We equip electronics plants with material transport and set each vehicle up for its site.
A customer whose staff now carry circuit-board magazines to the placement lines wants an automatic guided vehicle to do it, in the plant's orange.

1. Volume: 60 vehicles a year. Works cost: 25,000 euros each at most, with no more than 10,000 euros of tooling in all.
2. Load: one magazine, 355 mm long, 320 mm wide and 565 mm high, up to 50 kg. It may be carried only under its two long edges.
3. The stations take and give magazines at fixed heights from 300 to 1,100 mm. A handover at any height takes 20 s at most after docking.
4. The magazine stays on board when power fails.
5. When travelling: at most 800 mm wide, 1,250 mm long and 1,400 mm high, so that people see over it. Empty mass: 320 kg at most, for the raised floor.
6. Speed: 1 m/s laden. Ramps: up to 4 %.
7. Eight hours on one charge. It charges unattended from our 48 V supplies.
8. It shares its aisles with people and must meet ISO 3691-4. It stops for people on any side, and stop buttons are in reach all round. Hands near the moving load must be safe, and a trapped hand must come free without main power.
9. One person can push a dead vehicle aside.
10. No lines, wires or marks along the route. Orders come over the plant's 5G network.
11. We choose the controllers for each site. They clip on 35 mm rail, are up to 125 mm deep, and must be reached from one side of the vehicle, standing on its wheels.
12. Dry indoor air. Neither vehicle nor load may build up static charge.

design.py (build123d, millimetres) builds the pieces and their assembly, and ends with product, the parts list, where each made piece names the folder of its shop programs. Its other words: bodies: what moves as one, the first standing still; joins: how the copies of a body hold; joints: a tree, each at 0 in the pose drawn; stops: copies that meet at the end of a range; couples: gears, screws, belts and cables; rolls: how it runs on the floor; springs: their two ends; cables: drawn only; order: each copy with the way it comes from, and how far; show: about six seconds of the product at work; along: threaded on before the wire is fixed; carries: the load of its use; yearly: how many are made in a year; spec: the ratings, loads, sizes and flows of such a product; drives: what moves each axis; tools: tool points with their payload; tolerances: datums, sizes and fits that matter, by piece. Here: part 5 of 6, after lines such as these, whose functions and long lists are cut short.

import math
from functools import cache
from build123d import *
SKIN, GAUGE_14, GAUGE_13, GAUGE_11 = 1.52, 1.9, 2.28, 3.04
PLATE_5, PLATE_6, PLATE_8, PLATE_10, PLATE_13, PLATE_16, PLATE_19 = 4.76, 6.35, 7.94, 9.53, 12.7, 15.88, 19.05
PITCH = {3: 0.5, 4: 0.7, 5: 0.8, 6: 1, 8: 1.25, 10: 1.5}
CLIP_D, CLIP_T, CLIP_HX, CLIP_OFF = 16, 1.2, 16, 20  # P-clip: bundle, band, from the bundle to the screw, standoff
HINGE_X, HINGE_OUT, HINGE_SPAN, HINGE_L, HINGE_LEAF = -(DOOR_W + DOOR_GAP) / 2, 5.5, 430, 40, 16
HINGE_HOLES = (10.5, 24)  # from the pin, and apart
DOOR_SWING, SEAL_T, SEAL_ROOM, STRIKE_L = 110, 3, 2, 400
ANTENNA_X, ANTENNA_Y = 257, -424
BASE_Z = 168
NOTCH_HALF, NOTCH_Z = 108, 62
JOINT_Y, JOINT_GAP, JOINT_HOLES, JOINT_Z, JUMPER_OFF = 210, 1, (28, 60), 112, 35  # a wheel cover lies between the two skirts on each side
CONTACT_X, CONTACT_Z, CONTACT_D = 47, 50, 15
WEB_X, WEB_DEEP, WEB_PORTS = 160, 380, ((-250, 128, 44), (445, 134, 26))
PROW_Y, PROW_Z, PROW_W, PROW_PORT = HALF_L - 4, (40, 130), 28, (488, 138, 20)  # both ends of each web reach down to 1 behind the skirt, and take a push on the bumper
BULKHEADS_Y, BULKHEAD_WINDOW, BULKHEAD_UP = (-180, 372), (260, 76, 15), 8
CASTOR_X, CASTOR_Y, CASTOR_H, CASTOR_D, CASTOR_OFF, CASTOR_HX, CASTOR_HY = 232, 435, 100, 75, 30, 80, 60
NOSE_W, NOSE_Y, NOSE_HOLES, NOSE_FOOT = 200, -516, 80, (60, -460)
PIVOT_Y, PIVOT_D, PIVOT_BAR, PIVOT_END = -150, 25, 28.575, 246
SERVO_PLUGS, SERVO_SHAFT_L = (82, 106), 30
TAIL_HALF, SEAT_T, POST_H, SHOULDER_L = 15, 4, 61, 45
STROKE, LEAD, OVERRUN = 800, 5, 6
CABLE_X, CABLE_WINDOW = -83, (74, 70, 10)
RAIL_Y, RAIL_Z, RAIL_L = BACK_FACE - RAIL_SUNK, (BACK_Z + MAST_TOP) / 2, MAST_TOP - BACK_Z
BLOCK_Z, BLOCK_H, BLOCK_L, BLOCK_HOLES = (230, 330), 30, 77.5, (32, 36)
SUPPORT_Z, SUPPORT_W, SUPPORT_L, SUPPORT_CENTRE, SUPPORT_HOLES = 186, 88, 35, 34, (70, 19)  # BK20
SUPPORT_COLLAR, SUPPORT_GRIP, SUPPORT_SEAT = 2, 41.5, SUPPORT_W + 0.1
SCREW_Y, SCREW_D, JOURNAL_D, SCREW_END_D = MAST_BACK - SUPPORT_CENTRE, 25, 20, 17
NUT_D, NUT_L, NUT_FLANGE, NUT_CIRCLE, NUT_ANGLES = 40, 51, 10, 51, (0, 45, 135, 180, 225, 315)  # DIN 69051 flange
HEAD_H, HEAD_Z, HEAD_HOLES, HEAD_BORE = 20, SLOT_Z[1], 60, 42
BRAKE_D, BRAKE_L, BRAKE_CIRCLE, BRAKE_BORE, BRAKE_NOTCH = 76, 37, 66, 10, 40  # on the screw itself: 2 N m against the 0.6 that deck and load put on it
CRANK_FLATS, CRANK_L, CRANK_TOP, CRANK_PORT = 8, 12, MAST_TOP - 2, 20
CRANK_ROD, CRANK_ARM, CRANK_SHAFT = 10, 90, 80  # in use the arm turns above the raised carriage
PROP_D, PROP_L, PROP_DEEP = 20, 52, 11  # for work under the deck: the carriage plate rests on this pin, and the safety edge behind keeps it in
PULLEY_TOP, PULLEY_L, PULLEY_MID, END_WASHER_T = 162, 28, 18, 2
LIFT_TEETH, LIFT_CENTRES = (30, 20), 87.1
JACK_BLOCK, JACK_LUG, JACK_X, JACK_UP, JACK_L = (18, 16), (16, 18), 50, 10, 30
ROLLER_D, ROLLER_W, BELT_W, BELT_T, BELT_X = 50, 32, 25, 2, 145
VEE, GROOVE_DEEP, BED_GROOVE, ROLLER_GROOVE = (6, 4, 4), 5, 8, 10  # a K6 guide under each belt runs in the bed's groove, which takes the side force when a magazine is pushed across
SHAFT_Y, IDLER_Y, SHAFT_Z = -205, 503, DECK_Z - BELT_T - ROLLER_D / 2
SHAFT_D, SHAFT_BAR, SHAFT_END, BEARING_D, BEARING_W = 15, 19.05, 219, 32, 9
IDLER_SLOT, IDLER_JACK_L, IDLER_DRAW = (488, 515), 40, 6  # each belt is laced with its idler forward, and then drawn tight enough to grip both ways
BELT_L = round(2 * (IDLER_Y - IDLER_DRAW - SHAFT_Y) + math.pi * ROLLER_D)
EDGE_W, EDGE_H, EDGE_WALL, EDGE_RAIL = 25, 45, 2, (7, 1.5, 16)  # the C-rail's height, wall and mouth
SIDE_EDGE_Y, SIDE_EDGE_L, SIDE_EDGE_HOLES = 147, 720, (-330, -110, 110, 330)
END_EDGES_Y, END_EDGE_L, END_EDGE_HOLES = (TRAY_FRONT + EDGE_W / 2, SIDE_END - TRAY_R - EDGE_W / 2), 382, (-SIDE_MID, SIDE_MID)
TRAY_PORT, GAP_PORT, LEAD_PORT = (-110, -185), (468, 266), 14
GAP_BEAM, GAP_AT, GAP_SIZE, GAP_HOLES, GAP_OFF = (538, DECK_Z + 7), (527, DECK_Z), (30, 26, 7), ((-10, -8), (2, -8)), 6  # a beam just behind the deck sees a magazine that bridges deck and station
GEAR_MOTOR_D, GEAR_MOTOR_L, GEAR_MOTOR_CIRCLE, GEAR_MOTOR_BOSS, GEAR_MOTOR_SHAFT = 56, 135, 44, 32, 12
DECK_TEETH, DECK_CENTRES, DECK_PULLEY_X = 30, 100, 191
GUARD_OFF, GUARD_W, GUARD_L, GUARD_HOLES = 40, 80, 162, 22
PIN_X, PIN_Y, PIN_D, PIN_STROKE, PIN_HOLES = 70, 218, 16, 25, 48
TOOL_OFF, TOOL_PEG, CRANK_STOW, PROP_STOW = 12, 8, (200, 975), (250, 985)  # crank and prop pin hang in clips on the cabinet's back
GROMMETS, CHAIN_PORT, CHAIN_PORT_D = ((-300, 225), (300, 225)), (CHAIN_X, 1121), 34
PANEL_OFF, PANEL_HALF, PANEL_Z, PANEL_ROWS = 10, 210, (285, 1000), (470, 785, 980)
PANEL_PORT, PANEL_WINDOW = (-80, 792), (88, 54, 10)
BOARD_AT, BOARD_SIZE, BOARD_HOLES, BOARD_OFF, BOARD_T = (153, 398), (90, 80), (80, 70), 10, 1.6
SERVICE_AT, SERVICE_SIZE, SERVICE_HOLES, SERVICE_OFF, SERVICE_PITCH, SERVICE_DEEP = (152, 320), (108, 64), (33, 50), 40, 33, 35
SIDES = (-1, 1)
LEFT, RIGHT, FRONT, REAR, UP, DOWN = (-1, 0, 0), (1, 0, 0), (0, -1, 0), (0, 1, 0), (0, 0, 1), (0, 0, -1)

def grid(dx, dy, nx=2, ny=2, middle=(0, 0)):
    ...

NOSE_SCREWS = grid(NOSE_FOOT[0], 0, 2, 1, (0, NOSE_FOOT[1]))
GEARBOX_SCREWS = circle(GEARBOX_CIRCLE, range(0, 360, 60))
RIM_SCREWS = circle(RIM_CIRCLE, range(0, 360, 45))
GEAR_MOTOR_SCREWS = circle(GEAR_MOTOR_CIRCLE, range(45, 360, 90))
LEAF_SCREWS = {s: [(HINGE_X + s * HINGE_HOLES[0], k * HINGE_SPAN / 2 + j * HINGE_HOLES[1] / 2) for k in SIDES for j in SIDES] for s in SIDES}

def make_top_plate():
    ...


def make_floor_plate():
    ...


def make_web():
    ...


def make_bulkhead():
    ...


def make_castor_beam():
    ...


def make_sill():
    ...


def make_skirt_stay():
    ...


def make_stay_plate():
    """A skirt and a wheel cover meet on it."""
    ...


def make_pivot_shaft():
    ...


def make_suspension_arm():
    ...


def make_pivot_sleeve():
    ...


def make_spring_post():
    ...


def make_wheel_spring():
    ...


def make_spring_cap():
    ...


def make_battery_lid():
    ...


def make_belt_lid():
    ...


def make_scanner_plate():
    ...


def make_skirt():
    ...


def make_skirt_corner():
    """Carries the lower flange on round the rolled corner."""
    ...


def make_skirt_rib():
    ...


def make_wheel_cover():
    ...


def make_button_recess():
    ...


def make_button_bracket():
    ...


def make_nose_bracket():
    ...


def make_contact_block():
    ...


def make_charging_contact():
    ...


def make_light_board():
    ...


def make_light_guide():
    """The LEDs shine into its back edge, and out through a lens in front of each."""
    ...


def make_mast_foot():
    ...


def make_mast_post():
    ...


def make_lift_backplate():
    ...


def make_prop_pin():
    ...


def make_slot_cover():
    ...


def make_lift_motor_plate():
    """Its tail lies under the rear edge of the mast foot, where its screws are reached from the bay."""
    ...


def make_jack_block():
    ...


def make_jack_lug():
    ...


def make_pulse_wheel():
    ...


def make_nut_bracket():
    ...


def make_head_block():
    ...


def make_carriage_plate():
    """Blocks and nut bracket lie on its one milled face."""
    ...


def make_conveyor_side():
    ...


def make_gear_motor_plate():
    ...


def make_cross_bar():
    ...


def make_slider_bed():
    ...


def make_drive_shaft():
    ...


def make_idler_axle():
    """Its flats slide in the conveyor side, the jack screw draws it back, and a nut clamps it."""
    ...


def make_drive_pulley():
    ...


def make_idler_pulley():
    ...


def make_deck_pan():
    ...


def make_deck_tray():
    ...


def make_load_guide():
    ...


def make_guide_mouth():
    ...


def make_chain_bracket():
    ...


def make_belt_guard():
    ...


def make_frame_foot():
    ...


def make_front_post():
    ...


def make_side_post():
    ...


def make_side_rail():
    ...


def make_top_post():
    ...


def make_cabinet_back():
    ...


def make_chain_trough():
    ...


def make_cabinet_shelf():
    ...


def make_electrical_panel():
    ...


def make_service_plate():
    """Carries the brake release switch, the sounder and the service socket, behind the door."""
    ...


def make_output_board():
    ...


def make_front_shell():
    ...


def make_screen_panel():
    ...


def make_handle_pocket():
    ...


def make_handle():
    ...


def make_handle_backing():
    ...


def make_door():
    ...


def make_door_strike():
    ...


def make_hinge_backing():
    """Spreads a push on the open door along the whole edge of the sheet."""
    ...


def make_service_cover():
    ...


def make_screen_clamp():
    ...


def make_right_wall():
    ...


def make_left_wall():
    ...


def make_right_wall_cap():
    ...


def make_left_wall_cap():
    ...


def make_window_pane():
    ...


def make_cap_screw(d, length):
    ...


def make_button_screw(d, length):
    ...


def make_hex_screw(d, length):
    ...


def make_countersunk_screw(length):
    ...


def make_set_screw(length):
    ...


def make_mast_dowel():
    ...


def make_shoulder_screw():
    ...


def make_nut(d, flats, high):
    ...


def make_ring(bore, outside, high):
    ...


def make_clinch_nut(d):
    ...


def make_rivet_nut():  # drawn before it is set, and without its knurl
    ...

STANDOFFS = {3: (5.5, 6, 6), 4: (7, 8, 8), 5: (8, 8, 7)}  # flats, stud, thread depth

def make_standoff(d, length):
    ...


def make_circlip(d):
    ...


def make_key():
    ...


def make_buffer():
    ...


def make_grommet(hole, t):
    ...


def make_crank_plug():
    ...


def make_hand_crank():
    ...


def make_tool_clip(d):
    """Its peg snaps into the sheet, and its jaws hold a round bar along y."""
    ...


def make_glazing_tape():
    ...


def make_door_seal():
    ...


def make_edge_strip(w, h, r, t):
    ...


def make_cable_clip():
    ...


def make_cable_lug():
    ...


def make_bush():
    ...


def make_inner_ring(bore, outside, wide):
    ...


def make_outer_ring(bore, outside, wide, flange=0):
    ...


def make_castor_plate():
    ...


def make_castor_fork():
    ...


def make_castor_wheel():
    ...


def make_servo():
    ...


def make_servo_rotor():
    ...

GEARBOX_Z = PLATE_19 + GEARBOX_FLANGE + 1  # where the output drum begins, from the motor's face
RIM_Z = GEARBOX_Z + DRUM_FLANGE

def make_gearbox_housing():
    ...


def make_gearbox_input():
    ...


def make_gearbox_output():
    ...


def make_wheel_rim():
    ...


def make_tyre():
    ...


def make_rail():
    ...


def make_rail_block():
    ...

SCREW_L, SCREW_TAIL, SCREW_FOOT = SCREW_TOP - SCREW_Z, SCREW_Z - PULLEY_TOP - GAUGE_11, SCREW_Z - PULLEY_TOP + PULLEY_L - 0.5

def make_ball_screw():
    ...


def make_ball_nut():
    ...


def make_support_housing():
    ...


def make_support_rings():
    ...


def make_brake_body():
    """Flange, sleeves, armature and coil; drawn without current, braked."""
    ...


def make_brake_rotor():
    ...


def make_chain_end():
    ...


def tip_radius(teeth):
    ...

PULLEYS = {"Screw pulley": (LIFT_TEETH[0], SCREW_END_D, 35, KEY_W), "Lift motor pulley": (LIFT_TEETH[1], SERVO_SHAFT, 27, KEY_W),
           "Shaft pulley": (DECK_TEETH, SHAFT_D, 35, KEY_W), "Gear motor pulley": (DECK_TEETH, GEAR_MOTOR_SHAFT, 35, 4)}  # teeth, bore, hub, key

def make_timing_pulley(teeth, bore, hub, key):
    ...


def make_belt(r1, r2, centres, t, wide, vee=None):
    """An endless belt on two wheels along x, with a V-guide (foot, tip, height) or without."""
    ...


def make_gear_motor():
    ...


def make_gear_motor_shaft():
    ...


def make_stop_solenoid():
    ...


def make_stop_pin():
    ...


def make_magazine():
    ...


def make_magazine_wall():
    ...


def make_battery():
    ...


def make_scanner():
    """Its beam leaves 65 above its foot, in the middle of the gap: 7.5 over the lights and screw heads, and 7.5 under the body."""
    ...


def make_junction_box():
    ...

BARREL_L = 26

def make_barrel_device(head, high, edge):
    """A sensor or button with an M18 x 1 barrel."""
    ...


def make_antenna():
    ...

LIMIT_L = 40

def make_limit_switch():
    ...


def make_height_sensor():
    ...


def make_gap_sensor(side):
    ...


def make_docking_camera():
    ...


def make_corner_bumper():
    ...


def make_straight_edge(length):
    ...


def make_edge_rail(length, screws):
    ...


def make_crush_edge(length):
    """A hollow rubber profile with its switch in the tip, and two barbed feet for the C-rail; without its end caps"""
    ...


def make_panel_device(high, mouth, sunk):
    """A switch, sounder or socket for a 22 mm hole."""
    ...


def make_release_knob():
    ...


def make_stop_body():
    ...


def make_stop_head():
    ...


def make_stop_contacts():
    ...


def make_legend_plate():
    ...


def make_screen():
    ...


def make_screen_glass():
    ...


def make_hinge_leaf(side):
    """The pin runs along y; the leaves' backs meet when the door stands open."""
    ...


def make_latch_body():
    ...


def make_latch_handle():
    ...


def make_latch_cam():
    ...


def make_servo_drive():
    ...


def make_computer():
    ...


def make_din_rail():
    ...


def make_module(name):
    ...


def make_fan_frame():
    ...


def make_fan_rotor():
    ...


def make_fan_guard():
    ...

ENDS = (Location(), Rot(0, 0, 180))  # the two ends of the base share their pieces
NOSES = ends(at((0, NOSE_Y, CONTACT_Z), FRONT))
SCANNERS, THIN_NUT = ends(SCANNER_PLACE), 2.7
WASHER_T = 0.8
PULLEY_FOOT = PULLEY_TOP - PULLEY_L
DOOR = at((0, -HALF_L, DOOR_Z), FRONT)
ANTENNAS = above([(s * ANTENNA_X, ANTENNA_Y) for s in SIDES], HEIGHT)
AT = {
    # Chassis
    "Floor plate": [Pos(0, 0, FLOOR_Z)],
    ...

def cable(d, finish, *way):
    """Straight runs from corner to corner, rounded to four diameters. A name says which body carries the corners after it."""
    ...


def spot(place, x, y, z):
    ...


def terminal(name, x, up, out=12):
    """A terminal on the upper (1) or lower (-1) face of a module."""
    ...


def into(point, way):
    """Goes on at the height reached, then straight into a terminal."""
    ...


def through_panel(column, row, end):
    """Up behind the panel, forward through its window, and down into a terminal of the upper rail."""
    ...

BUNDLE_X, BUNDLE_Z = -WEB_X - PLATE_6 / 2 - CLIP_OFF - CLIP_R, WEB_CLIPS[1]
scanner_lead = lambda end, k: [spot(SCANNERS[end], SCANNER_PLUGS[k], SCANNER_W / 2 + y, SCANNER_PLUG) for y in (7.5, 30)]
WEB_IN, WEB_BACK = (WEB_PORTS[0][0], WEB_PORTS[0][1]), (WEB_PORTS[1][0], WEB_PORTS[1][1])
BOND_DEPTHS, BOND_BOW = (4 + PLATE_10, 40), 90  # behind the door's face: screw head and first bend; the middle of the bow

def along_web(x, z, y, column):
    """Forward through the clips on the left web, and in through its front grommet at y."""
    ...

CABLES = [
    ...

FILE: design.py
    cable(5, "green", *scanner_lead(1, 1), *along_web(3, 3, -3, 1), *through_panel(1, 2, terminal("Ethernet switch", 15, 1, 34))[1:]),
    cable(5, "green", *scanner_lead(0, 1), (226, WEB_IN[0] + 6, 130), (-83, WEB_IN[0] + 6, 130), *through_panel(2, 2, terminal("Ethernet switch", 23, 1, 34))[1:]),
    cable(5, "green", spot(NOSES[1], CONTACT_X, 0, 0), (-CONTACT_X, 492, CONTACT_Z), (-112, 492, CONTACT_Z), (-112, 490, 126), (-135, WEB_BACK[0] + 4, WEB_BACK[1] + 2), (BUNDLE_X - 3, WEB_BACK[0] + 4, BUNDLE_Z - 3), *along_web(-3, -3, -9, 0)[1:],
          *through_panel(0, 2, terminal("Ethernet switch", 4, 1, 34))[1:]),
    *[cable(3, "black", spot(antenna, 0, 0, -14), spot(antenna, 0, 0, -60), *into(terminal("Router", 12 * s, 1, 4), [(s * ANTENNA_X, -458, 1035 + 10 * s)])) for s, antenna in zip(SIDES, ANTENNAS)],
    cable(6, "black", *[spot(ENDS[1], NOSE_SCREWS[0][0], NOSE_FOOT[1] - back, z) for back, z in ((0, CASTOR_H - GAUGE_11 - 5), (0, 3.2), (36, 3.2))]),  # antistatic strap, which trails on the floor
    # The door's bond runs in a slack bow from its upper hinge to the shell's side of the lower one, so that opening twists it along its length and hardly bends it
    cable(3, "green", "door", *[spot(DOOR, *LEAF_SCREWS[1][2], -z) for z in BOND_DEPTHS], "frame", spot(DOOR, HINGE_X, 0, -BOND_BOW), *[spot(DOOR, *LEAF_SCREWS[-1][1], -z) for z in BOND_DEPTHS[::-1]])]

if __name__ == "__main__":
    assembly = Compound(children=[
        *[place * make_floor_plate() for place in AT["Floor plate"]],  # Floor plate
        *[place * make_web() for place in AT["Web"]],  # Web
        *[place * make_bulkhead() for place in AT["Bulkhead"]],  # Bulkhead
        *[place * make_pivot_shaft() for place in AT["Pivot shaft"]],  # Pivot shaft
        *[place * make_castor_beam() for place in AT["Castor beam"]],  # Castor beam
        *[place * make_top_plate() for place in AT["Top plate"]],  # Top plate
        *[place * make_sill() for place in AT["Sill"]],  # Sill
        *[place * make_skirt_stay() for place in AT["Skirt stay"]],  # Skirt stay
        *[place * make_stay_plate() for place in AT["Stay plate"]],  # Stay plate
        *[place * make_castor_plate() for place in AT["Castor plate"]],  # Castor plate
        *[place * make_castor_fork() for place in AT["Castor fork"]],  # Castor fork
        *[place * make_castor_wheel() for place in AT["Castor wheel"]],  # Castor wheel
        *[place * make_cap_screw(8, 12) for place in AT["Castor screw"]],  # Castor screw
        *[place * make_suspension_arm() for place in AT["Suspension arm"]],  # Suspension arm
        *[place * make_pivot_sleeve() for place in AT["Pivot sleeve"]],  # Pivot sleeve
        *[place * make_bush() for place in AT["Pivot bush"]],  # Pivot bush
        *[place * make_circlip(PIVOT_D) for place in AT["Pivot circlip"]],  # Pivot circlip
        *[place * make_gearbox_housing() for place in AT["Hub gearbox housing"]],  # Hub gearbox housing
        *[place * make_gearbox_input() for place in AT["Hub gearbox input"]],  # Hub gearbox input
        *[place * make_gearbox_output() for place in AT["Hub gearbox output"]],  # Hub gearbox output
        *[place * make_cap_screw(6, 30) for place in AT["Gearbox screw"]],  # Gearbox screw
        *[place * make_servo() for place in AT["Wheel motor"]],  # Wheel motor
        *[place * make_servo_rotor() for place in AT["Wheel motor rotor"]],  # Wheel motor rotor
        *[place * make_cap_screw(5, 20) for place in AT["Wheel motor screw"]],  # Wheel motor screw
        *[place * make_wheel_rim() for place in AT["Wheel rim"]],  # Wheel rim
        *[place * make_tyre() for place in AT["Tyre"]],  # Tyre
        *[place * make_cap_screw(5, 45) for place in AT["Rim screw"]],  # Rim screw
        *[place * make_spring_post() for place in AT["Spring post"]],  # Spring post
        *[place * make_wheel_spring() for place in AT["Wheel spring"]],  # Wheel spring
        *[place * make_spring_cap() for place in AT["Spring cap"]],  # Spring cap
        *[place * make_cap_screw(6, 14) for place in AT["Spring cap screw"]],  # Spring cap screw
        *[place * make_shoulder_screw() for place in AT["Droop screw"]],  # Droop screw
        *[place * make_battery() for place in AT["Battery"]],  # Battery
        *[place * make_cap_screw(5, 10) for place in AT["Battery screw"]],  # Battery screw
        *[place * make_battery_lid() for place in AT["Battery lid"]],  # Battery lid
        *[place * make_belt_lid() for place in AT["Belt lid"]],  # Belt lid
        *[place * make_button_screw(5, 8) for place in AT["Lid screw"]],  # Lid screw
        *[place * make_nose_bracket() for place in AT["Nose bracket"]],  # Nose bracket
        *[place * make_cap_screw(5, 12) for place in AT["Nose screw"]],  # Nose screw
        *[place * make_contact_block() for place in AT["Contact block"]],  # Contact block
        *[place * make_docking_camera() for place in AT["Docking camera"]],  # Docking camera
        *[place * make_cap_screw(5, 20) for place in AT["Block screw"]],  # Block screw
        *[place * make_charging_contact() for place in AT["Charging contact"]],  # Charging contact
        *[place * make_ring(6.4, 12, 1.6) for place in AT["Contact washer"]],  # Contact washer
        *[place * make_nut(6, 10, 5.2) for place in AT["Contact nut"]],  # Contact nut
        *[place * make_cable_lug() for place in AT["Cable lug"]],  # Cable lug
        *[place * make_clinch_nut(5) for place in AT["Nose clinch nut"]],  # Nose clinch nut
        *[place * make_grommet(WEB_PORTS[0][2], PLATE_6) for place in AT["Front web grommet"]],  # Front web grommet
        *[place * make_grommet(WEB_PORTS[1][2], PLATE_6) for place in AT["Rear web grommet"]],  # Rear web grommet
        *[place * make_grommet(PROW_PORT[2], PLATE_6) for place in AT["Prow grommet"]],  # Prow grommet
        *[place * make_grommet(LEAD_PORT, PLATE_6) for place in AT["Light grommet"]],  # Light grommet
        *[place * make_grommet(GEAR_MOTOR_BOSS + 2, PLATE_13) for place in AT["Deck grommet"]],  # Deck grommet
        *[place * make_edge_strip(*BULKHEAD_WINDOW, PLATE_6) for place in AT["Bulkhead edging"]],  # Bulkhead edging
        *[place * make_edge_strip(*CABLE_WINDOW, PLATE_13) for place in AT["Foot edging"]],  # Foot edging
        *[place * make_standoff(4, CLIP_OFF) for place in AT["Clip standoff"]],  # Clip standoff
        *[place * make_cable_clip() for place in AT["Cable clip"]],  # Cable clip
        *[place * make_button_screw(4, 8) for place in AT["Clip screw"]],  # Clip screw
        *[place * make_junction_box() for place in AT["Junction box"]],  # Junction box
        *[place * make_cap_screw(4, 30) for place in AT["Junction screw"]],  # Junction screw
        *[place * make_button_bracket() for place in AT["Button bracket"]],  # Button bracket
        *[place * make_button_screw(5, 8) for place in AT["Button bracket screw"]],  # Button bracket screw
        *[place * make_barrel_device(25, 4, 1) for place in AT["Push button"]],  # Push button
        *[place * make_nut(18, 24, 4) for place in AT["Push button nut"]],  # Push button nut
        *[place * make_skirt() for place in AT["Skirt"]],  # Skirt
        *[place * make_hex_screw(5, 10) for place in AT["Skirt screw"]],  # Skirt screw
        *[place * make_skirt_corner() for place in AT["Skirt corner"]],  # Skirt corner
        *[place * make_skirt_rib() for place in AT["Skirt rib"]],  # Skirt rib
        *[place * make_wheel_cover() for place in AT["Wheel cover"]],  # Wheel cover
        *[place * make_button_screw(5, 10) for place in AT["Joint screw"]],  # Joint screw
        *[place * make_button_recess() for place in AT["Button recess"]],  # Button recess
        *[place * make_barrel_device(22, 1.2, 0.6) for place in AT["Ultrasonic sensor"]],  # Ultrasonic sensor
        *[place * make_nut(18, 24, 4) for place in AT["Sensor nut"]],  # Sensor nut
        *[place * make_corner_bumper() for place in AT["Corner bumper"]],  # Corner bumper
        *[place * make_straight_edge(2 * NOTCH_HALF) for place in AT["Middle bumper"]],  # Middle bumper
        *[place * make_straight_edge(2 * (JOINT_Y - JOINT_GAP)) for place in AT["Side bumper"]],  # Side bumper
        *[place * make_scanner() for place in AT["Safety scanner"]],  # Safety scanner
        *[place * make_button_screw(5, 10) for place in AT["Scanner screw"]],  # Scanner screw
        *[place * make_scanner_plate() for place in AT["Scanner plate"]],  # Scanner plate
        *[place * make_set_screw(25) for place in AT["Levelling stud"]],  # Levelling stud
        *[place * make_nut(5, 8, THIN_NUT) for place in AT["Levelling nut"]],  # Levelling nut
        *[place * make_nut(5, 8, 4.7) for place in AT["Scanner nut"]],  # Scanner nut
        *[place * make_ring(3.2, 7, WASHER_T) for place in AT["Light washer"]],  # Light washer
        *[place * make_light_board() for place in AT["Light board"]],  # Light board
        *[place * make_light_guide() for place in AT["Light guide"]],  # Light guide
        *[place * make_button_screw(3, 10) for place in AT["Light screw"]],  # Light screw
        *[place * make_stop_body() for place in AT["Emergency stop body"]],  # Emergency stop body
        *[place * make_stop_head() for place in AT["Emergency stop head"]],  # Emergency stop head
        *[place * make_stop_contacts() for place in AT["Emergency stop contacts"]],  # Emergency stop contacts
        *[place * make_ring(22, 29, 6) for place in AT["Emergency stop nut"]],  # Emergency stop nut
        *[place * make_mast_foot() for place in AT["Mast foot"]],  # Mast foot
        *[place * make_mast_post() for place in AT["Mast post"]],  # Mast post
        *[place * make_cap_screw(6, 20) for place in AT["Mast bolt"]],  # Mast bolt
        *[place * make_mast_dowel() for place in AT["Mast dowel"]],  # Mast dowel
        *[place * make_lift_motor_plate() for place in AT["Lift motor plate"]],  # Lift motor plate
        *[place * make_cap_screw(6, 20) for place in AT["Motor plate screw"]],  # Motor plate screw
        *[place * make_ring(6.4, 12, 1.6) for place in AT["Motor plate washer"]],  # Motor plate washer
        *[place * make_jack_block() for place in AT["Jack block"]],  # Jack block
        *[place * make_cap_screw(6, 35) for place in AT["Jack block screw"]],  # Jack block screw
        *[place * make_jack_lug() for place in AT["Jack lug"]],  # Jack lug
        *[place * make_hex_screw(5, JACK_L) for place in AT["Jack screw"]],  # Jack screw
        *[place * make_nut(5, 8, 4.7) for place in AT["Jack nut"]],  # Jack nut
        *[place * make_servo() for place in AT["Lift motor"]],  # Lift motor
        *[place * make_servo_rotor() for place in AT["Lift motor rotor"]],  # Lift motor rotor
        *[place * make_cap_screw(5, 14) for place in AT["Lift motor screw"]],  # Lift motor screw
        *[place * make_support_housing() for place in AT["Fixed bearing housing"]],  # Fixed bearing housing
        *[place * make_support_rings() for place in AT["Fixed bearing rings"]],  # Fixed bearing rings
        *[place * make_cap_screw(8, 55) for place in AT["Fixed bearing screw"]],  # Fixed bearing screw
        *[place * make_nut(JOURNAL_D, 30, 11) for place in AT["Lock nut"]],  # Lock nut
        *[place * make_ball_screw() for place in AT["Ball screw"]],  # Ball screw
        *[place * make_ball_nut() for place in AT["Ball nut"]],  # Ball nut
        *[place * make_nut_bracket() for place in AT["Nut bracket"]],  # Nut bracket
        *[place * make_cap_screw(6, 25) for place in AT["Ball nut screw"]],  # Ball nut screw
        *[place * make_buffer() for place in AT["Lift buffer"]],  # Lift buffer
        *[place * make_timing_pulley(*PULLEYS["Screw pulley"]) for place in AT["Screw pulley"]],  # Screw pulley
        *[place * make_timing_pulley(*PULLEYS["Lift motor pulley"]) for place in AT["Lift motor pulley"]],  # Lift motor pulley
        *[place * make_timing_pulley(*PULLEYS["Shaft pulley"]) for place in AT["Shaft pulley"]],  # Shaft pulley
        *[place * make_timing_pulley(*PULLEYS["Gear motor pulley"]) for place in AT["Gear motor pulley"]],  # Gear motor pulley
        *[place * make_set_screw(6) for place in AT["Pulley set screw"]],  # Pulley set screw
        *[place * make_pulse_wheel() for place in AT["Pulse wheel"]],  # Pulse wheel
        *[place * make_limit_switch() for place in AT["Pulse switch"]],  # Pulse switch
        *[place * make_nut(12, 17, 4) for place in AT["Pulse switch nut"]],  # Pulse switch nut
        *[place * make_ring(6.6, 22, END_WASHER_T) for place in AT["Screw end washer"]],  # Screw end washer
        *[place * make_cap_screw(6, 16) for place in AT["Screw end screw"]],  # Screw end screw
        *[place * make_ring(5.3, 10, BASE_Z - SERVO_SHAFT_L - PULLEY_FOOT) for place in AT["Motor end sleeve"]],  # Motor end sleeve
        *[place * make_ring(5.5, 18, END_WASHER_T) for place in AT["Motor end washer"]],  # Motor end washer
        *[place * make_cap_screw(5, 16) for place in AT["Motor end screw"]],  # Motor end screw
        *[place * make_belt(*map(tip_radius, LIFT_TEETH), LIFT_CENTRES, 1.74, 15) for place in AT["Lift belt"]],  # Lift belt
        *[place * make_lift_backplate() for place in AT["Lift backplate"]],  # Lift backplate
        *[place * make_cap_screw(5, 20) for place in AT["Backplate screw"]],  # Backplate screw
        *[place * make_inner_ring(JOURNAL_D, HEAD_BORE, 12) for place in AT["Head bearing inner"]],  # Head bearing inner
        *[place * make_outer_ring(JOURNAL_D, HEAD_BORE, 12) for place in AT["Head bearing outer"]],  # Head bearing outer
        *[place * make_circlip(JOURNAL_D) for place in AT["Head circlip"]],  # Head circlip
        *[place * make_head_block() for place in AT["Head block"]],  # Head block
        *[place * make_cap_screw(6, 25) for place in AT["Head screw"]],  # Head screw
        *[place * make_brake_body() for place in AT["Screw brake"]],  # Screw brake
        *[place * make_brake_rotor() for place in AT["Brake rotor"]],  # Brake rotor
        *[place * make_circlip(BRAKE_BORE) for place in AT["Brake circlip"]],  # Brake circlip
        *[place * make_cap_screw(4, 45) for place in AT["Brake screw"]],  # Brake screw
        *[place * make_slot_cover() for place in AT["Slot cover"]],  # Slot cover
        *[place * make_button_screw(4, 10) for place in AT["Slot cover screw"]],  # Slot cover screw
        *[place * make_rail() for place in AT["Profile rail"]],  # Profile rail
        *[place * make_cap_screw(5, 20) for place in AT["Rail screw"]],  # Rail screw
        *[place * make_rail_block() for place in AT["Rail block"]],  # Rail block
        *[place * make_limit_switch() for place in AT["Limit switch"]],  # Limit switch
        *[place * make_nut(12, 17, 4) for place in AT["Limit switch nut"]],  # Limit switch nut
        *[place * make_hex_screw(8, 35) for place in AT["Target screw"]],  # Target screw
        *[place * make_nut(8, 13, 6.8) for place in AT["Target nut"]],  # Target nut
        *[place * make_carriage_plate() for place in AT["Carriage plate"]],  # Carriage plate
        *[place * make_cap_screw(5, 16) for place in AT["Carriage screw"]],  # Carriage screw
        *[place * make_cap_screw(6, 30) for place in AT["Bracket screw"]],  # Bracket screw
        *[place * make_conveyor_side() for place in AT["Conveyor side"]],  # Conveyor side
        *[place * make_cap_screw(6, 30) for place in AT["Side screw"]],  # Side screw
        *[place * make_cross_bar() for place in AT["Cross bar"]],  # Cross bar
        *[place * make_cap_screw(6, 25) for place in AT["Cross bar screw"]],  # Cross bar screw
        *[place * make_slider_bed() for place in AT["Slider bed"]],  # Slider bed
        *[place * make_cap_screw(5, 16) for place in AT["Bed screw"]],  # Bed screw
        *[place * make_drive_shaft() for place in AT["Drive shaft"]],  # Drive shaft
        *[place * make_key() for place in AT["Key"]],  # Key
        *[place * make_drive_pulley() for place in AT["Drive pulley"]],  # Drive pulley
        *[place * make_inner_ring(SHAFT_D, BEARING_D, BEARING_W) for place in AT["Shaft bearing inner"]],  # Shaft bearing inner
        *[place * make_outer_ring(SHAFT_D, BEARING_D, BEARING_W, 2) for place in AT["Shaft bearing outer"]],  # Shaft bearing outer
        *[place * make_circlip(SHAFT_D) for place in AT["Shaft circlip"]],  # Shaft circlip
        *[place * make_idler_axle() for place in AT["Idler axle"]],  # Idler axle
        *[place * make_idler_pulley() for place in AT["Idler pulley"]],  # Idler pulley
        *[place * make_inner_ring(SHAFT_D, BEARING_D, BEARING_W) for place in AT["Idler bearing inner"]],  # Idler bearing inner
        *[place * make_outer_ring(SHAFT_D, BEARING_D, BEARING_W) for place in AT["Idler bearing outer"]],  # Idler bearing outer
        *[place * make_circlip(SHAFT_D) for place in AT["Idler circlip"]],  # Idler circlip
        *[place * make_ring(10.5, 20, 2) for place in AT["Idler washer"]],  # Idler washer
        *[place * make_nut(10, 16, 8.4) for place in AT["Idler nut"]],  # Idler nut
        *[place * make_cap_screw(5, IDLER_JACK_L) for place in AT["Idler jack screw"]],  # Idler jack screw
        *[place * make_belt(ROLLER_D / 2, ROLLER_D / 2, IDLER_Y - SHAFT_Y, BELT_T, BELT_W, VEE) for place in AT["Conveyor belt"]],  # Conveyor belt
        *[place * make_gear_motor() for place in AT["Gear motor"]],  # Gear motor
        *[place * make_gear_motor_shaft() for place in AT["Gear motor shaft"]],  # Gear motor shaft
        *[place * make_countersunk_screw(12) for place in AT["Gear motor screw"]],  # Gear motor screw
        *[place * make_gear_motor_plate() for place in AT["Gear motor plate"]],  # Gear motor plate
        *[place * make_ring(6.4, 12, 1.6) for place in AT["Gear plate washer"]],  # Gear plate washer
        *[place * make_cap_screw(6, 20) for place in AT["Gear plate screw"]],  # Gear plate screw
        *[place * make_belt(tip_radius(DECK_TEETH), tip_radius(DECK_TEETH), DECK_CENTRES, 1.74, 15) for place in AT["Deck drive belt"]],  # Deck drive belt
        *[place * make_standoff(4, GUARD_OFF) for place in AT["Guard standoff"]],  # Guard standoff
        *[place * make_button_screw(4, 8) for place in AT["Guard screw"]],  # Guard screw
        *[place * make_belt_guard() for place in AT["Belt guard"]],  # Belt guard
        *[place * make_deck_pan() for place in AT["Deck pan"]],  # Deck pan
        *[place * make_button_screw(5, 12) for place in AT["Pan screw"]],  # Pan screw
        *[place * make_buffer() for place in AT["Load buffer"]],  # Load buffer
        *[place * make_nut(6, 10, 5.2) for place in AT["Buffer nut"]],  # Buffer nut
        *[place * make_stop_solenoid() for place in AT["Stop solenoid"]],  # Stop solenoid
        *[place * make_stop_pin() for place in AT["Stop pin"]],  # Stop pin
        *[place * make_button_screw(4, 10) for place in AT["Solenoid screw"]],  # Solenoid screw
        *[place * make_barrel_device(22, 3, 1) for place in AT["Load photocell"]],  # Load photocell
        *[place * make_nut(18, 24, 4) for place in AT["Photocell nut"]],  # Photocell nut
        *[place * make_load_guide() for place in AT["Load guide"]],  # Load guide
        *[place * make_countersunk_screw(20) for place in AT["Guide screw"]],  # Guide screw
        *[place * make_guide_mouth() for place in AT["Guide mouth"]],  # Guide mouth
        *[place * make_cap_screw(5, 40) for place in AT["Mouth screw"]],  # Mouth screw
        *[place * make_gap_sensor(-1) for place in AT["Gap emitter"]],  # Gap emitter
        *[place * make_gap_sensor(1) for place in AT["Gap receiver"]],  # Gap receiver
        *[place * make_ring(3.2, 7, GAP_OFF) for place in AT["Gap spacer"]],  # Gap spacer
        *[place * make_button_screw(3, 20) for place in AT["Gap screw"]],  # Gap screw
        *[place * make_grommet(LEAD_PORT, PLATE_13) for place in AT["Gap grommet"]],  # Gap grommet
        *[place * make_deck_tray() for place in AT["Deck tray"]],  # Deck tray
        *[place * make_grommet(LEAD_PORT, GAUGE_14) for place in AT["Tray grommet"]],  # Tray grommet
        *[place * make_edge_rail(SIDE_EDGE_L, SIDE_EDGE_HOLES) for place in AT["Side edge rail"]],  # Side edge rail
        *[place * make_edge_rail(END_EDGE_L, END_EDGE_HOLES) for place in AT["End edge rail"]],  # End edge rail
        *[place * make_button_screw(4, 10) for place in AT["Edge screw"]],  # Edge screw
        *[place * make_crush_edge(SIDE_EDGE_L) for place in AT["Side edge"]],  # Side edge
        *[place * make_crush_edge(END_EDGE_L) for place in AT["Apron edge"]],  # Apron edge
        *[place * make_crush_edge(END_EDGE_L) for place in AT["Carriage edge"]],  # Carriage edge
        *[place * make_chain_bracket() for place in AT["Chain bracket"]],  # Chain bracket
        *[place * make_button_screw(4, 12) for place in AT["Chain bracket screw"]],  # Chain bracket screw
        *[place * make_chain_trough() for place in AT["Chain trough"]],  # Chain trough
        *[place * make_chain_end() for place in AT["Energy chain end"]],  # Energy chain end
        *[place * make_button_screw(4, 8) for place in AT["Chain screw"]],  # Chain screw
        *[place * make_clinch_nut(4) for place in AT["Chain clinch nut"]],  # Chain clinch nut
        *[place * make_magazine() for place in AT["Magazine"]],  # Magazine
        *[place * make_magazine_wall() for place in AT["Magazine wall"]],  # Magazine wall
        *[place * make_frame_foot() for place in AT["Frame foot"]],  # Frame foot
        *[place * make_front_post() for place in AT["Front post"]],  # Front post
        *[place * make_side_post() for place in AT["Side post"]],  # Side post
        *[place * make_side_rail() for place in AT["Side rail"]],  # Side rail
        *[place * make_top_post() for place in AT["Top post"]],  # Top post
        *[place * make_cap_screw(8, 20) for place in AT["Frame screw"]],  # Frame screw
        *[place * make_rivet_nut() for place in AT["Side rivet nut"]],  # Side rivet nut
        *[place * make_rivet_nut() for place in AT["Back rivet nut"]],  # Back rivet nut
        *[place * make_height_sensor() for place in AT["Height sensor"]],  # Height sensor
        *[place * make_cap_screw(3, 20) for place in AT["Height sensor screw"]],  # Height sensor screw
        *[place * make_cabinet_back() for place in AT["Cabinet back"]],  # Cabinet back
        *[place * make_grommet(20, SKIN) for place in AT["Grommet"]],  # Grommet
        *[place * make_grommet(CHAIN_PORT_D, SKIN) for place in AT["Chain grommet"]],  # Chain grommet
        *[place * make_crank_plug() for place in AT["Crank plug"]],  # Crank plug
        *[place * make_tool_clip(CRANK_ROD) for place in AT["Crank clip"]],  # Crank clip
        *[place * make_tool_clip(PROP_D) for place in AT["Prop clip"]],  # Prop clip
        *[place * make_hand_crank() for place in AT["Hand crank"]],  # Hand crank
        *[place * make_prop_pin() for place in AT["Prop pin"]],  # Prop pin
        *[place * make_clinch_nut(5) for place in AT["Top clinch nut"]],  # Top clinch nut
        *[place * make_button_screw(5, 8) for place in AT["Cabinet tab screw"]],  # Cabinet tab screw
        *[place * make_button_screw(5, 16) for place in AT["Cabinet back screw"]],  # Cabinet back screw
        *[place * make_cabinet_shelf() for place in AT["Cabinet shelf"]],  # Cabinet shelf
        *[place * make_clinch_nut(5) for place in AT["Shelf clinch nut"]],  # Shelf clinch nut
        *[place * make_button_screw(5, 8) for place in AT["Shelf screw"]],  # Shelf screw
        *[place * make_standoff(5, PANEL_OFF) for place in AT["Panel standoff"]],  # Panel standoff
        *[place * make_electrical_panel() for place in AT["Electrical panel"]],  # Electrical panel
        *[place * make_button_screw(5, 8) for place in AT["Panel screw"]],  # Panel screw
        *[place * make_clinch_nut(4) for place in AT["Panel clinch nut"]],  # Panel clinch nut
        *[place * make_clinch_nut(3) for place in AT["Board clinch nut"]],  # Board clinch nut
        *[place * make_servo_drive() for place in AT["Servo drive"]],  # Servo drive
        *[place * make_button_screw(4, 8) for place in AT["Drive screw"]],  # Drive screw
        *[place * make_computer() for place in AT["Navigation computer"]],  # Navigation computer
        *[place * make_button_screw(4, 8) for place in AT["Computer screw"]],  # Computer screw
        *[place * make_fan_frame() for place in AT["Fan frame"]],  # Fan frame
        *[place * make_fan_rotor() for place in AT["Fan rotor"]],  # Fan rotor
        *[place * make_fan_guard() for place in AT["Fan guard"]],  # Fan guard
        *[place * make_cap_screw(4, 35) for place in AT["Fan screw"]],  # Fan screw
        *[place * make_clinch_nut(4) for place in AT["Fan clinch nut"]],  # Fan clinch nut
        *[place * make_edge_strip(*PANEL_WINDOW, GAUGE_13) for place in AT["Panel edging"]],  # Panel edging
        *[place * make_standoff(4, SERVICE_OFF) for place in AT["Service standoff"]],  # Service standoff
        *[place * make_service_plate() for place in AT["Service plate"]],  # Service plate
        *[place * make_button_screw(4, 8) for place in AT["Service screw"]],  # Service screw
        *[place * make_panel_device(11, 20, 9) for place in AT["Brake release switch"]],  # Brake release switch
        *[place * make_release_knob() for place in AT["Brake release knob"]],  # Brake release knob
        *[place * make_panel_device(14, 8, 3) for place in AT["Sounder"]],  # Sounder
        *[place * make_panel_device(16, 19, 14) for place in AT["Service socket"]],  # Service socket
        *[place * make_ring(22, 29, 6) for place in AT["Service nut"]],  # Service nut
        *[place * make_din_rail() for place in AT["DIN rail"]],  # DIN rail
        *[place * make_button_screw(4, 6) for place in AT["DIN rail screw"]],  # DIN rail screw
        *[place * make_module("Converter fuse") for place in AT["Converter fuse"]],  # Converter fuse
        *[place * make_module("Battery isolator") for place in AT["Battery isolator"]],  # Battery isolator
        *[place * make_module("Contactor") for place in AT["Contactor"]],  # Contactor
        *[place * make_module("Converter") for place in AT["Converter"]],  # Converter
        *[place * make_module("Service fuse") for place in AT["Service fuse"]],  # Service fuse
        *[place * make_module("Drive fuses") for place in AT["Drive fuses"]],  # Drive fuses
        *[place * make_module("Brake reserve") for place in AT["Brake reserve"]],  # Brake reserve
        *[place * make_module("Conveyor relay") for place in AT["Conveyor relay"]],  # Conveyor relay
        *[place * make_module("Safety controller") for place in AT["Safety controller"]],  # Safety controller
        *[place * make_module("Conveyor driver") for place in AT["Conveyor driver"]],  # Conveyor driver
        *[place * make_module("Terminal strip") for place in AT["Terminal strip"]],  # Terminal strip
        *[place * make_module("Ethernet switch") for place in AT["Ethernet switch"]],  # Ethernet switch
        *[place * make_module("Router") for place in AT["Router"]],  # Router
        *[place * make_module("Motion controller") for place in AT["Motion controller"]],  # Motion controller
        *[place * make_standoff(3, BOARD_OFF) for place in AT["Board standoff"]],  # Board standoff
        *[place * make_output_board() for place in AT["Output board"]],  # Output board
        *[place * make_button_screw(3, 6) for place in AT["Board screw"]],  # Board screw
        *[place * make_front_shell() for place in AT["Front shell"]],  # Front shell
        *[place * make_screen_panel() for place in AT["Screen panel"]],  # Screen panel
        *[place * make_handle_pocket() for place in AT["Handle pocket"]],  # Handle pocket
        *[place * make_handle() for place in AT["Handle"]],  # Handle
        *[place * make_handle_backing() for place in AT["Handle backing"]],  # Handle backing
        *[place * make_cap_screw(6, 16) for place in AT["Handle screw"]],  # Handle screw
        *[place * make_door_strike() for place in AT["Door strike"]],  # Door strike
        *[place * make_door() for place in AT["Door"]],  # Door
        *[place * make_hinge_leaf(-1) for place in AT["Hinge fixed leaf"]],  # Hinge fixed leaf
        *[place * make_hinge_leaf(1) for place in AT["Hinge door leaf"]],  # Hinge door leaf
        *[place * make_hinge_backing() for place in AT["Hinge backing"]],  # Hinge backing
        *[place * make_button_screw(4, 16) for place in AT["Hinge screw"]],  # Hinge screw
        *[place * make_door_seal() for place in AT["Door seal"]],  # Door seal
        *[place * make_latch_body() for place in AT["Latch body"]],  # Latch body
        *[place * make_latch_handle() for place in AT["Latch handle"]],  # Latch handle
        *[place * make_latch_cam() for place in AT["Latch cam"]],  # Latch cam
        *[place * make_button_screw(4, 6) for place in AT["Latch screw"]],  # Latch screw
        *[place * make_button_screw(4, 8) for place in AT["Cam screw"]],  # Cam screw
        *[place * make_service_cover() for place in AT["Service cover"]],  # Service cover
        *[place * make_clinch_nut(4) for place in AT["Cover clinch nut"]],  # Cover clinch nut
        *[place * make_button_screw(4, 6) for place in AT["Cover screw"]],  # Cover screw
        *[place * make_screen() for place in AT["Touch screen"]],  # Touch screen
        *[place * make_screen_glass() for place in AT["Screen glass"]],  # Screen glass
        *[place * make_screen_clamp() for place in AT["Screen clamp"]],  # Screen clamp
        *[place * make_button_screw(4, 10) for place in AT["Screen screw"]],  # Screen screw
        *[place * make_legend_plate() for place in AT["Legend plate"]],  # Legend plate
        *[place * make_antenna() for place in AT["Antenna"]],  # Antenna
        *[place * make_nut(18, 24, 4) for place in AT["Antenna nut"]],  # Antenna nut
        *[place * make_button_screw(5, 16) for place in AT["Shell screw"]],  # Shell screw
        *[place * make_button_screw(5, 8) for place in AT["Short shell screw"]],  # Short shell screw
        *[place * make_left_wall() for place in AT["Left wall"]],  # Left wall
        *[place * make_right_wall() for place in AT["Right wall"]],  # Right wall
        *[place * make_left_wall_cap() for place in AT["Left wall cap"]],  # Left wall cap
        *[place * make_right_wall_cap() for place in AT["Right wall cap"]],  # Right wall cap
        *[place * make_glazing_tape() for place in AT["Glazing tape"]],  # Glazing tape
        *[place * make_window_pane() for place in AT["Window pane"]],  # Window pane
        *[place * make_button_screw(5, 16) for place in AT["Wall screw"]],  # Wall screw
    ])

STANDARD = {
    "ISO4017 M5x10": ("Skirt screw",),
    "ISO4017 M5x30": ("Jack screw",),
    "ISO4017 M8x35": ("Target screw",),
    "ISO4026 M5x6": ("Pulley set screw",),
    "ISO4026 M5x25": ("Levelling stud",),
    "ISO4762 M3x20": ("Height sensor screw",),
    "ISO4762 M4x30": ("Junction screw",),
    "ISO4762 M4x35": ("Fan screw",),
    "ISO4762 M4x45": ("Brake screw",),
    "ISO4762 M5x10": ("Battery screw",),
    "ISO4762 M5x12": ("Nose screw",),
    "ISO4762 M5x14": ("Lift motor screw",),
    "ISO4762 M5x16": ("Carriage screw", "Bed screw", "Motor end screw"),
    "ISO4762 M5x20": ("Wheel motor screw", "Rail screw", "Block screw", "Backplate screw"),
    "ISO4762 M5x40": ("Idler jack screw", "Mouth screw"),
    "ISO4762 M5x45": ("Rim screw",),
    "ISO4762 M6x14": ("Spring cap screw",),
    "ISO4762 M6x16": ("Screw end screw", "Handle screw"),
    "ISO4762 M6x20": ("Mast bolt", "Motor plate screw", "Gear plate screw"),
    "ISO4762 M6x25": ("Ball nut screw", "Head screw", "Cross bar screw"),
    "ISO4762 M6x30": ("Gearbox screw", "Bracket screw", "Side screw"),
    "ISO4762 M6x35": ("Jack block screw",),
    "ISO4762 M8x12": ("Castor screw",),
    "ISO4762 M8x20": ("Frame screw",),
    "ISO4762 M8x55": ("Fixed bearing screw",),
    "ISO7380 M3x6": ("Board screw",),
    "ISO7380 M3x10": ("Light screw",),
    "ISO7380 M3x20": ("Gap screw",),
    "ISO7380 M4x6": ("Latch screw", "DIN rail screw", "Cover screw"),
    "ISO7380 M4x8": ("Guard screw", "Drive screw", "Computer screw", "Cam screw", "Clip screw", "Chain screw", "Service screw"),
    "ISO7380 M4x10": ("Solenoid screw", "Screen screw", "Slot cover screw", "Edge screw"),
    "ISO7380 M4x12": ("Chain bracket screw",),
    "ISO7380 M4x16": ("Hinge screw",),
    "ISO7380 M5x8": ("Lid screw", "Button bracket screw", "Cabinet tab screw", "Shelf screw", "Panel screw", "Short shell screw"),
    "ISO7380 M5x10": ("Scanner screw", "Joint screw"),
    "ISO7380 M5x12": ("Pan screw",),
    "ISO7380 M5x16": ("Cabinet back screw", "Shell screw", "Wall screw"),
    "ISO10642 M5x12": ("Gear motor screw",),
    "ISO10642 M5x20": ("Guide screw",),
}


def of(*names):
    """All copies of these pieces."""
    return [f"{name}-{k + 1}" for name in names for k in range(len(AT[name]))]


def share(k, *names, parts=2):
    """The copies of these pieces that belong to one side or end."""
    return [copy for name in names for n in [len(AT[name]) // parts] for copy in of(name)[k * n:(k + 1) * n]]


def made(material, finish, *names):
    return {name: {"folder": name.lower().replace(" ", "_"), "material": material, "finish": finish} for name in names}


def bought(name, material, finish, grams, threads=(), **more):
    return {"bought": name, "material": material, "finish": finish, "grams": grams, **({"threads": list(threads)} if threads else {}), **more}


def thread(male, d, z0, z1, spots=((0, 0),), pitch=None):
    return [{"male": male, "d": d, "pitch": pitch or PITCH[d], "from": [x, y, z0], "to": [x, y, z1]} for x, y in spots]


def put(copies, way=UP, travel=60):
    return {"put": [copies] if isinstance(copies, str) else copies, "from": [round(v, 4) for v in way], "travel": travel}


def first(*copies):
    return {"put": list(copies)}


def wound(name):
    """Belts are slipped over their pulleys or spliced round them, and edge strips are pushed on by hand"""
    return {"put": of(name), "in_place": "wound"}


def group(name, way, travel, *steps):
    return [{"group": name, "steps": list(steps)}, put("@" + name, way, travel)]


def hinge(name, on, moves, place, **more):
    return {"name": name, "type": "hinge", "on": on, "moves": moves, "at": list(place.position), "axis": list(place.z_axis.direction), **more}


def slide(name, on, moves, place, low, high, **more):
    return {**hinge(name, on, moves, place, range=[low, high], **more), "type": "slide"}


ORANGE, CHASSIS, GREY = "#dd651a paint", "#3a2a24 paint", "#b4b2b2 paint"
WHEEL_SERVO = "AC servo motor 60 mm, 48 V 400 W, 1.27 N m, 3000 rpm, with 1.3 N m spring brake and safety-rated sin/cos encoder"
LIFT_SERVO = "AC servo motor 60 mm, 48 V 400 W, 1.27 N m, 3000 rpm, with 1.3 N m spring brake and multi-turn absolute encoder"
HUB = "planetary hub gearbox 20:1 for AGV wheels, 60 N m, with sealed output bearings, 4 kN radial"
WHEEL = "AGV drive wheel 150 x 45, polyurethane 93 Shore A cast on a steel rim"
CASTOR = "heavy-duty low swivel castor, top plate 100 x 85, 75 x 32 polyurethane on aluminium, ball bearings, 200 kg"
STOP = "emergency stop button for a 22 mm hole, mushroom head 40, turn to release, two NC contacts"
RAIL = f"profile rail and carriage 20, standard, {RAIL_L} long, two blocks, 17.8 kN"
SCREW = f"ball screw and nut 25 x 5, thread {SCREW_L} long, 16.9 kN, machined ends with keys and a hexagon"
SUPPORT = "fixed bearing unit BK20 with paired angular contact bearings 7004"
BRAKE = "spring-applied brake 2 N m, 24 V 15 W, bore 10, 76 x 37, flange"
RELEASE = "selector switch for a 22 mm hole, two stay-put positions, 1 NO and 1 NC, 24 V 3 A"
GEARED = "brushless planetary gear motor 56 mm, 24 V 60 W, 40:1, 75 rpm, 6 N m, with Hall encoder"
SOLENOID = "pop-up stop solenoid 24 V 12 W, spring raised, stroke 25, 4 N at full stroke and 20 N holding, with position sensor"
RACK = "PCB magazine 355 x 320 x 565"
HMI = "touch screen 5 inch, 24 V 5 W, Ethernet"
HINGE = "screw-on cabinet hinge 40 x 32, zinc, with stop at 110 degrees"
LOCK = "quarter-turn cabinet latch 95 x 28 with lever, lock button, cam and detent"
FAN = "cabinet fan 120 x 120 x 25, 24 V 3 W, ball bearing"
BARREL = thread(True, 18, 0, -BARREL_L, pitch=1)
BARREL_NUT = bought("panel nut M18 x 1, 24 across flats", "brass", "nickel", 7, thread(False, 18, 0, 4, pitch=1))
PANEL_THREAD = thread(True, 22, -13, -0.5, pitch=1.5)
PROXIMITY = bought("inductive proximity switch M12 x 40, flush, 24 V, 4 mm, 1 kHz", "brass", "nickel", 22, thread(True, 12, -LIMIT_L, 0, pitch=1))
PROXIMITY_NUT = bought("panel nut M12 x 1, 17 across flats", "brass", "nickel", 4, thread(False, 12, 0, 4, pitch=1))
BUFFER = bought("rubber stop buffer 20 x 15 with one M6 stud, thread lock", "rubber", "black rubber", 12, thread(True, 6, 0, -10))
SMALL_CIRCLIP = bought("shaft circlip DIN 471 15 x 1, groove 14.3 x 1.1", "spring steel", "blackened spring steel", 0.7, flexible=True)
LEAF = lambda s: bought(HINGE, "zinc", "grey zinc", 35, thread(False, 4, -HINGE_OUT, 2, grid(0, HINGE_HOLES[1], 1, 2, (s * HINGE_HOLES[0], 0))))
RIVET_NUT = bought("blind rivet nut M5 x 13, flat head 10, for walls of 0.5 to 3, steel", "zinc steel", "zinc steel", 2, thread(False, 5, -6.5, -12))
GROMMET = lambda hole: bought(f"snap-in cable grommet for a {hole} mm hole, bore {hole - 5}", "TPE", "black rubber", round(0.12 * hole, 1))
EDGING = lambda w, h, _: bought(f"rubber edge strip, U section, {2 * (w + h)} long", "rubber EPDM", "black rubber", round(0.07 * (w + h)), flexible=True)
EDGE = lambda length: bought(f"safety edge 10 x 14, {length} long, self-adhesive, two-channel contact", "rubber EPDM", "#2e2624 rubber", round(0.13 * length))
CRUSH_EDGE = lambda length: bought(f"safety edge {EDGE_W} x {EDGE_H} for a C-rail, {length} long, trips at 5, overtravel 25, two-channel contact", "rubber EPDM", "black rubber", round(0.36 * length))
C_RAIL = lambda length: bought(f"aluminium C-rail {EDGE_W} x {EDGE_RAIL[0]} for safety edges, {length} long, drilled", "aluminium", "aluminium", round(0.17 * length))
GAP_SENSOR = lambda half: bought(f"flat through-beam photocell 30 x 26 x 7, {half}, 24 V, 1 m", "PBT", "black plastic", 10)


def standoff(d, length):
    flats, stud, deep = STANDOFFS[d]
    return bought(f"brass standoff M{d} x {length}, hexagon {flats}, with a stud {stud} long, thread lock", "brass", "brass", round(0.006 * flats ** 2 * length, 1), thread(True, d, 0, -stud) + thread(False, d, length, length - deep))


PIECES = {
    **made("mild steel S235", CHASSIS, "Floor plate", "Web", "Bulkhead", "Castor beam", "Top plate", "Sill", "Skirt stay", "Stay plate"),
    **made("mild steel S235", ORANGE, "Skirt", "Skirt corner", "Skirt rib", "Wheel cover", "Hinge backing"),
    **made("structural steel S355", CHASSIS, "Pivot shaft"),
    **made("mild steel S235", "zinc steel", "Suspension arm", "Spring cap", "Lift motor plate", "Nose bracket", "Handle backing", "Jack block", "Pulse wheel", "Gear motor plate", "Chain bracket", "Scanner plate"),
    **made("steel C45", "zinc steel", "Pivot sleeve", "Spring post", "Prop pin"),
    **made("stainless steel 304", "stainless steel", "Drive shaft", "Idler axle", "Handle"),
    **made("spring steel", "blackened steel", "Wheel spring"),
    **made("mild steel S235", GREY, "Mast foot", "Mast post", "Jack lug", "Frame foot", "Front post", "Side post", "Side rail", "Top post"),
    **made("steel DC01", GREY, "Cabinet back", "Belt guard", "Chain trough", "Slot cover"),
    **made("aluminium 5052-H32", GREY, "Cabinet shelf", "Battery lid", "Belt lid"),
    **made("steel DC01", "black paint", "Button bracket"),
    **made("galvanised steel DX51D", "zinc steel", "Electrical panel", "Screen clamp", "Service plate"),
    **made("steel DC01", ORANGE, "Button recess", "Front shell", "Screen panel", "Handle pocket", "Door", "Door strike", "Service cover", "Left wall", "Right wall", "Left wall cap", "Right wall cap"),
    **made("aluminium 6061-T6", "aluminium", "Lift backplate", "Nut bracket", "Head block", "Carriage plate", "Conveyor side", "Cross bar", "Slider bed", "Drive pulley", "Idler pulley"),
    **made("aluminium 5052-H32", "aluminium", "Deck pan", "Deck tray"),
    **made("acetal (POM)", "black plastic", "Contact block"),
    **made("static-dissipative acetal (POM)", "black plastic", "Load guide", "Guide mouth"),
    **made("brass C360", "nickel", "Charging contact"),
    **made("PC", "clear", "Window pane"),
    **made("acrylic", "#ccd2ff plastic", "Light guide"),
    **made("FR4", "white plastic", "Light board"),
    **made("FR4", "green plastic", "Output board"),
    **{name: {"bought": size + (", nylon patch" if name in ("Light screw", "Screen screw", "Idler jack screw", "Jack screw", "Mouth screw", "Chain screw", "Levelling stud") else ", thread lock")} for size, names in STANDARD.items() for name in names},
    **{name: {"bought": size + ", thread lock", "finish": "stainless steel"} for size, names in STANDARD.items() for name in names if name in ("Shell screw", "Short shell screw", "Wall screw", "Cover screw", "Joint screw")},
    "Mast dowel": {"bought": "ISO2338 6x16"}, "Target nut": {"bought": "ISO4032 M8"}, "Jack nut": {"bought": "ISO4032 M5"},
    "Levelling nut": {"bought": "ISO4035 M5, bonded on its stud with high-strength thread lock"}, "Scanner nut": {"bought": "ISO4032 M5, thread lock"},
    "Contact washer": {"bought": "ISO7089 M6"}, "Contact nut": {"bought": "ISO4032 M6"}, "Buffer nut": {"bought": "ISO4032 M6, thread lock"}, "Idler washer": {"bought": "ISO7089 M10"}, "Idler nut": {"bought": "ISO4032 M10, thread lock"},
    "Gear plate washer": {"bought": "ISO7089 M6"}, "Motor plate washer": {"bought": "ISO7089 M6"}, "Side rivet nut": RIVET_NUT, "Back rivet nut": RIVET_NUT,
    **{f"{name} clinch nut": {"bought": f"CLINCH M{d}"} for d, names in ((5, ("Top", "Nose", "Shelf")), (4, ("Cover", "Panel", "Chain", "Fan")), (3, ("Board",))) for name in names},
    "Head bearing inner": {"bought": "BEARING 6004"}, "Head bearing outer": {"bought": "BEARING 6004"},
    "Idler bearing inner": {"bought": "BEARING 6002"}, "Idler bearing outer": {"bought": "BEARING 6002"},
    "Shaft bearing inner": bought("flanged ball bearing F6002-2RS, 15 x 32 x 9", "bearing steel", "steel", 10),
    "Shaft bearing outer": bought("flanged ball bearing F6002-2RS, 15 x 32 x 9", "bearing steel", "steel", 24),
    "Droop screw": bought("shoulder screw ISO 7379 10 x 45, M8, thread lock", "alloy steel", "blackened steel", 41, thread(True, 8, -SHOULDER_L, -SHOULDER_L - 13)),
    "Lock nut": bought("bearing lock nut M20 x 1, self-locking", "steel C45", "blackened steel", 40, thread(False, JOURNAL_D, 0, 11, pitch=1)),
    "Pivot bush": bought("flanged plain bush 25 x 28 x 21.5, flange 35, plastic", "filled pa6 with solid lubricant", "dark grey plastic", 4.5),
    "Pivot circlip": bought("shaft circlip DIN 471 25 x 1.2, groove 23.9 x 1.3", "spring steel", "blackened spring steel", 1.9, flexible=True),
    "Head circlip": bought("shaft circlip DIN 471 20 x 1.2, groove 19 x 1.3", "spring steel", "blackened spring steel", 1.3, flexible=True),
    "Brake circlip": bought("shaft circlip DIN 471 10 x 1, groove 9.6 x 1.1", "spring steel", "blackened spring steel", 0.3, flexible=True),
    "Screw end washer": bought("extra large washer 6.6 x 22 x 2", "zinc steel", "zinc steel", 5.4), "Motor end washer": bought("extra large washer 5.5 x 18 x 2", "zinc steel", "zinc steel", 3.6),
    "Motor end sleeve": bought("steel spacer sleeve 5.3 x 10 x 4", "zinc steel", "zinc steel", 1.8), "Gap spacer": bought(f"steel spacer sleeve 3.2 x 7 x {GAP_OFF}", "zinc steel", "zinc steel", 1.4),
    "Shaft circlip": SMALL_CIRCLIP, "Idler circlip": SMALL_CIRCLIP,
    "Key": bought("parallel key DIN6885 A 5 x 5 x 20, steel C45", "steel C45", "bright steel", 3.7),
    "Guard standoff": standoff(4, GUARD_OFF), "Panel standoff": standoff(5, PANEL_OFF), "Board standoff": standoff(3, BOARD_OFF), "Clip standoff": standoff(4, CLIP_OFF), "Service standoff": standoff(4, SERVICE_OFF),
    "Light washer": bought("nylon washer 3.2 x 7 x 0.8", "PA6", "white plastic", 0.03),
    "Grommet": GROMMET(20), "Front web grommet": GROMMET(WEB_PORTS[0][2]), "Rear web grommet": GROMMET(WEB_PORTS[1][2]), "Light grommet": GROMMET(LEAD_PORT), "Deck grommet": GROMMET(GEAR_MOTOR_BOSS + 2), "Chain grommet": GROMMET(CHAIN_PORT_D),
    "Prow grommet": GROMMET(PROW_PORT[2]), "Tray grommet": GROMMET(LEAD_PORT), "Gap grommet": GROMMET(LEAD_PORT), "Crank plug": bought(f"snap-in blind grommet for a {CRANK_PORT} mm hole", "TPE", "black rubber", 1.5),
    "Hand crank": bought(f"hand crank, arm {CRANK_ARM}, with a hexagon socket {CRANK_FLATS}", "steel", "zinc steel", 180),
    "Crank clip": bought(f"nylon tool clip for {CRANK_ROD} mm, snaps into a {TOOL_PEG} mm hole", "pa6", "black plastic", 2),
    "Prop clip": bought(f"nylon tool clip for {PROP_D} mm, snaps into a {TOOL_PEG} mm hole", "pa6", "black plastic", 4),
    "Bulkhead edging": EDGING(*BULKHEAD_WINDOW), "Foot edging": EDGING(*CABLE_WINDOW), "Panel edging": EDGING(*PANEL_WINDOW),
    "Energy chain end": bought("energy chain, inside 40 x 10, bend radius 75, 50 links of 20, with both end pieces", "pa6", "black plastic", 12),  # the grams are those of one end piece
    "Cable clip": bought("nylon P-clip 16 mm, 10 wide, M4, black", "pa6", "black plastic", 1.2, flexible=True),
    "Cable lug": bought("crimp ring terminal M6, insulated, yellow, 4-6 mm2", "copper", "tin", 2.2),
    "Door seal": bought(f"self-adhesive foam strip 10 x 3, {STRIKE_L} long", "foam", "dark grey rubber", 2),
    "Glazing tape": bought("double-sided acrylic foam tape 9 x 1", "foam", "dark grey rubber", 12),
    "Fan guard": bought("finger guard for a 120 mm fan", "PBT", "black plastic", 25),
    "Lift buffer": BUFFER, "Load buffer": BUFFER,
    "Castor plate": bought(CASTOR, "zinc steel", "zinc steel", 330), "Castor fork": bought(CASTOR, "zinc steel", "zinc steel", 370), "Castor wheel": bought(CASTOR, "polyurethane", "dark grey plastic", 200),
    "Wheel motor": bought(WHEEL_SERVO, "aluminium", "black paint", 1400), "Wheel motor rotor": bought(WHEEL_SERVO, "steel", "steel", 500),
    "Lift motor": bought(LIFT_SERVO, "aluminium", "black paint", 1400), "Lift motor rotor": bought(LIFT_SERVO, "steel", "steel", 500, thread(False, 5, SERVO_SHAFT_L, SERVO_SHAFT_L - 12)),
    "Hub gearbox housing": bought(HUB, "steel", "blackened steel", 1700, thread(False, 6, PLATE_19, PLATE_19 + 13, GEARBOX_SCREWS)),
    "Hub gearbox input": bought(HUB, "steel", "steel", 250), "Hub gearbox output": bought(HUB, "steel", "blackened steel", 2100, thread(False, 5, RIM_Z, GEARBOX_Z, RIM_SCREWS)),
    "Wheel rim": bought(WHEEL, "steel", "blackened steel", 1800), "Tyre": bought(WHEEL, "polyurethane", "#e8701c rubber", 230),
    "Profile rail": bought(RAIL, "bearing steel", "ground steel", 2180), "Rail block": bought(RAIL, "bearing steel", "ground steel", 300, thread(False, 5, BLOCK_H, BLOCK_H - 6, grid(*BLOCK_HOLES))),
    "Ball screw": bought(SCREW, "bearing steel", "bright steel", 3420, thread(True, SCREW_D, 0, SCREW_L, pitch=LEAD) + thread(True, JOURNAL_D, -SCREW_TAIL, 1 - SUPPORT_L - 2 * SUPPORT_COLLAR, pitch=1)
                         + thread(False, 6, -SCREW_FOOT, 15 - SCREW_FOOT)),
    "Ball nut": bought(SCREW, "bearing steel", "grey steel", 368, thread(False, SCREW_D, -NUT_FLANGE, NUT_L - NUT_FLANGE, pitch=LEAD)),
    "Fixed bearing housing": bought(SUPPORT, "steel", "blackened steel", 900), "Fixed bearing rings": bought(SUPPORT, "bearing steel", "steel", 200),
    "Screw brake": bought(BRAKE, "steel", "zinc steel", 750), "Brake rotor": bought(BRAKE, "steel", "dark grey plastic", 53),
    **{name: bought(f"timing pulley HTD 5M, {teeth} teeth, 15 mm belt, bore {bore}, keyway", "aluminium 6061", "aluminium", round(0.11 * teeth ** 2),
                    [{"male": False, "d": 5, "pitch": PITCH[5], "from": [0, bore / 2, 4], "to": [0, hub / 2, 4]}]) for name, (teeth, bore, hub, _) in PULLEYS.items()},
    "Lift belt": bought("timing belt HTD 5M, 15 wide, endless, 300 long, 60 teeth", "rubber", "black rubber", 15, flexible=True),
    "Deck drive belt": bought("timing belt HTD 5M, 15 wide, endless, 350 long, 70 teeth", "rubber", "black rubber", 18, flexible=True),
    "Conveyor belt": bought(f"conveyor belt 25 x 2 with a welded K6 V-guide, polyester fabric with antistatic cover, 8 N/mm at 1 %, joined in place by a plastic spiral lace and pin, {BELT_L} long inside", "rubber", "#1f6b46 rubber", 130, flexible=True),
    "Gear motor": bought(GEARED, "steel", "grey zinc steel", 1500, thread(False, 5, 0, -10, GEAR_MOTOR_SCREWS)), "Gear motor shaft": bought(GEARED, "steel C45", "steel", 55),
    "Stop solenoid": bought(SOLENOID, "steel", "zinc steel", 420, thread(False, 4, 0, -9, grid(PIN_HOLES, 0, 2, 1))), "Stop pin": bought(SOLENOID, "stainless steel 430", "stainless steel", 85),
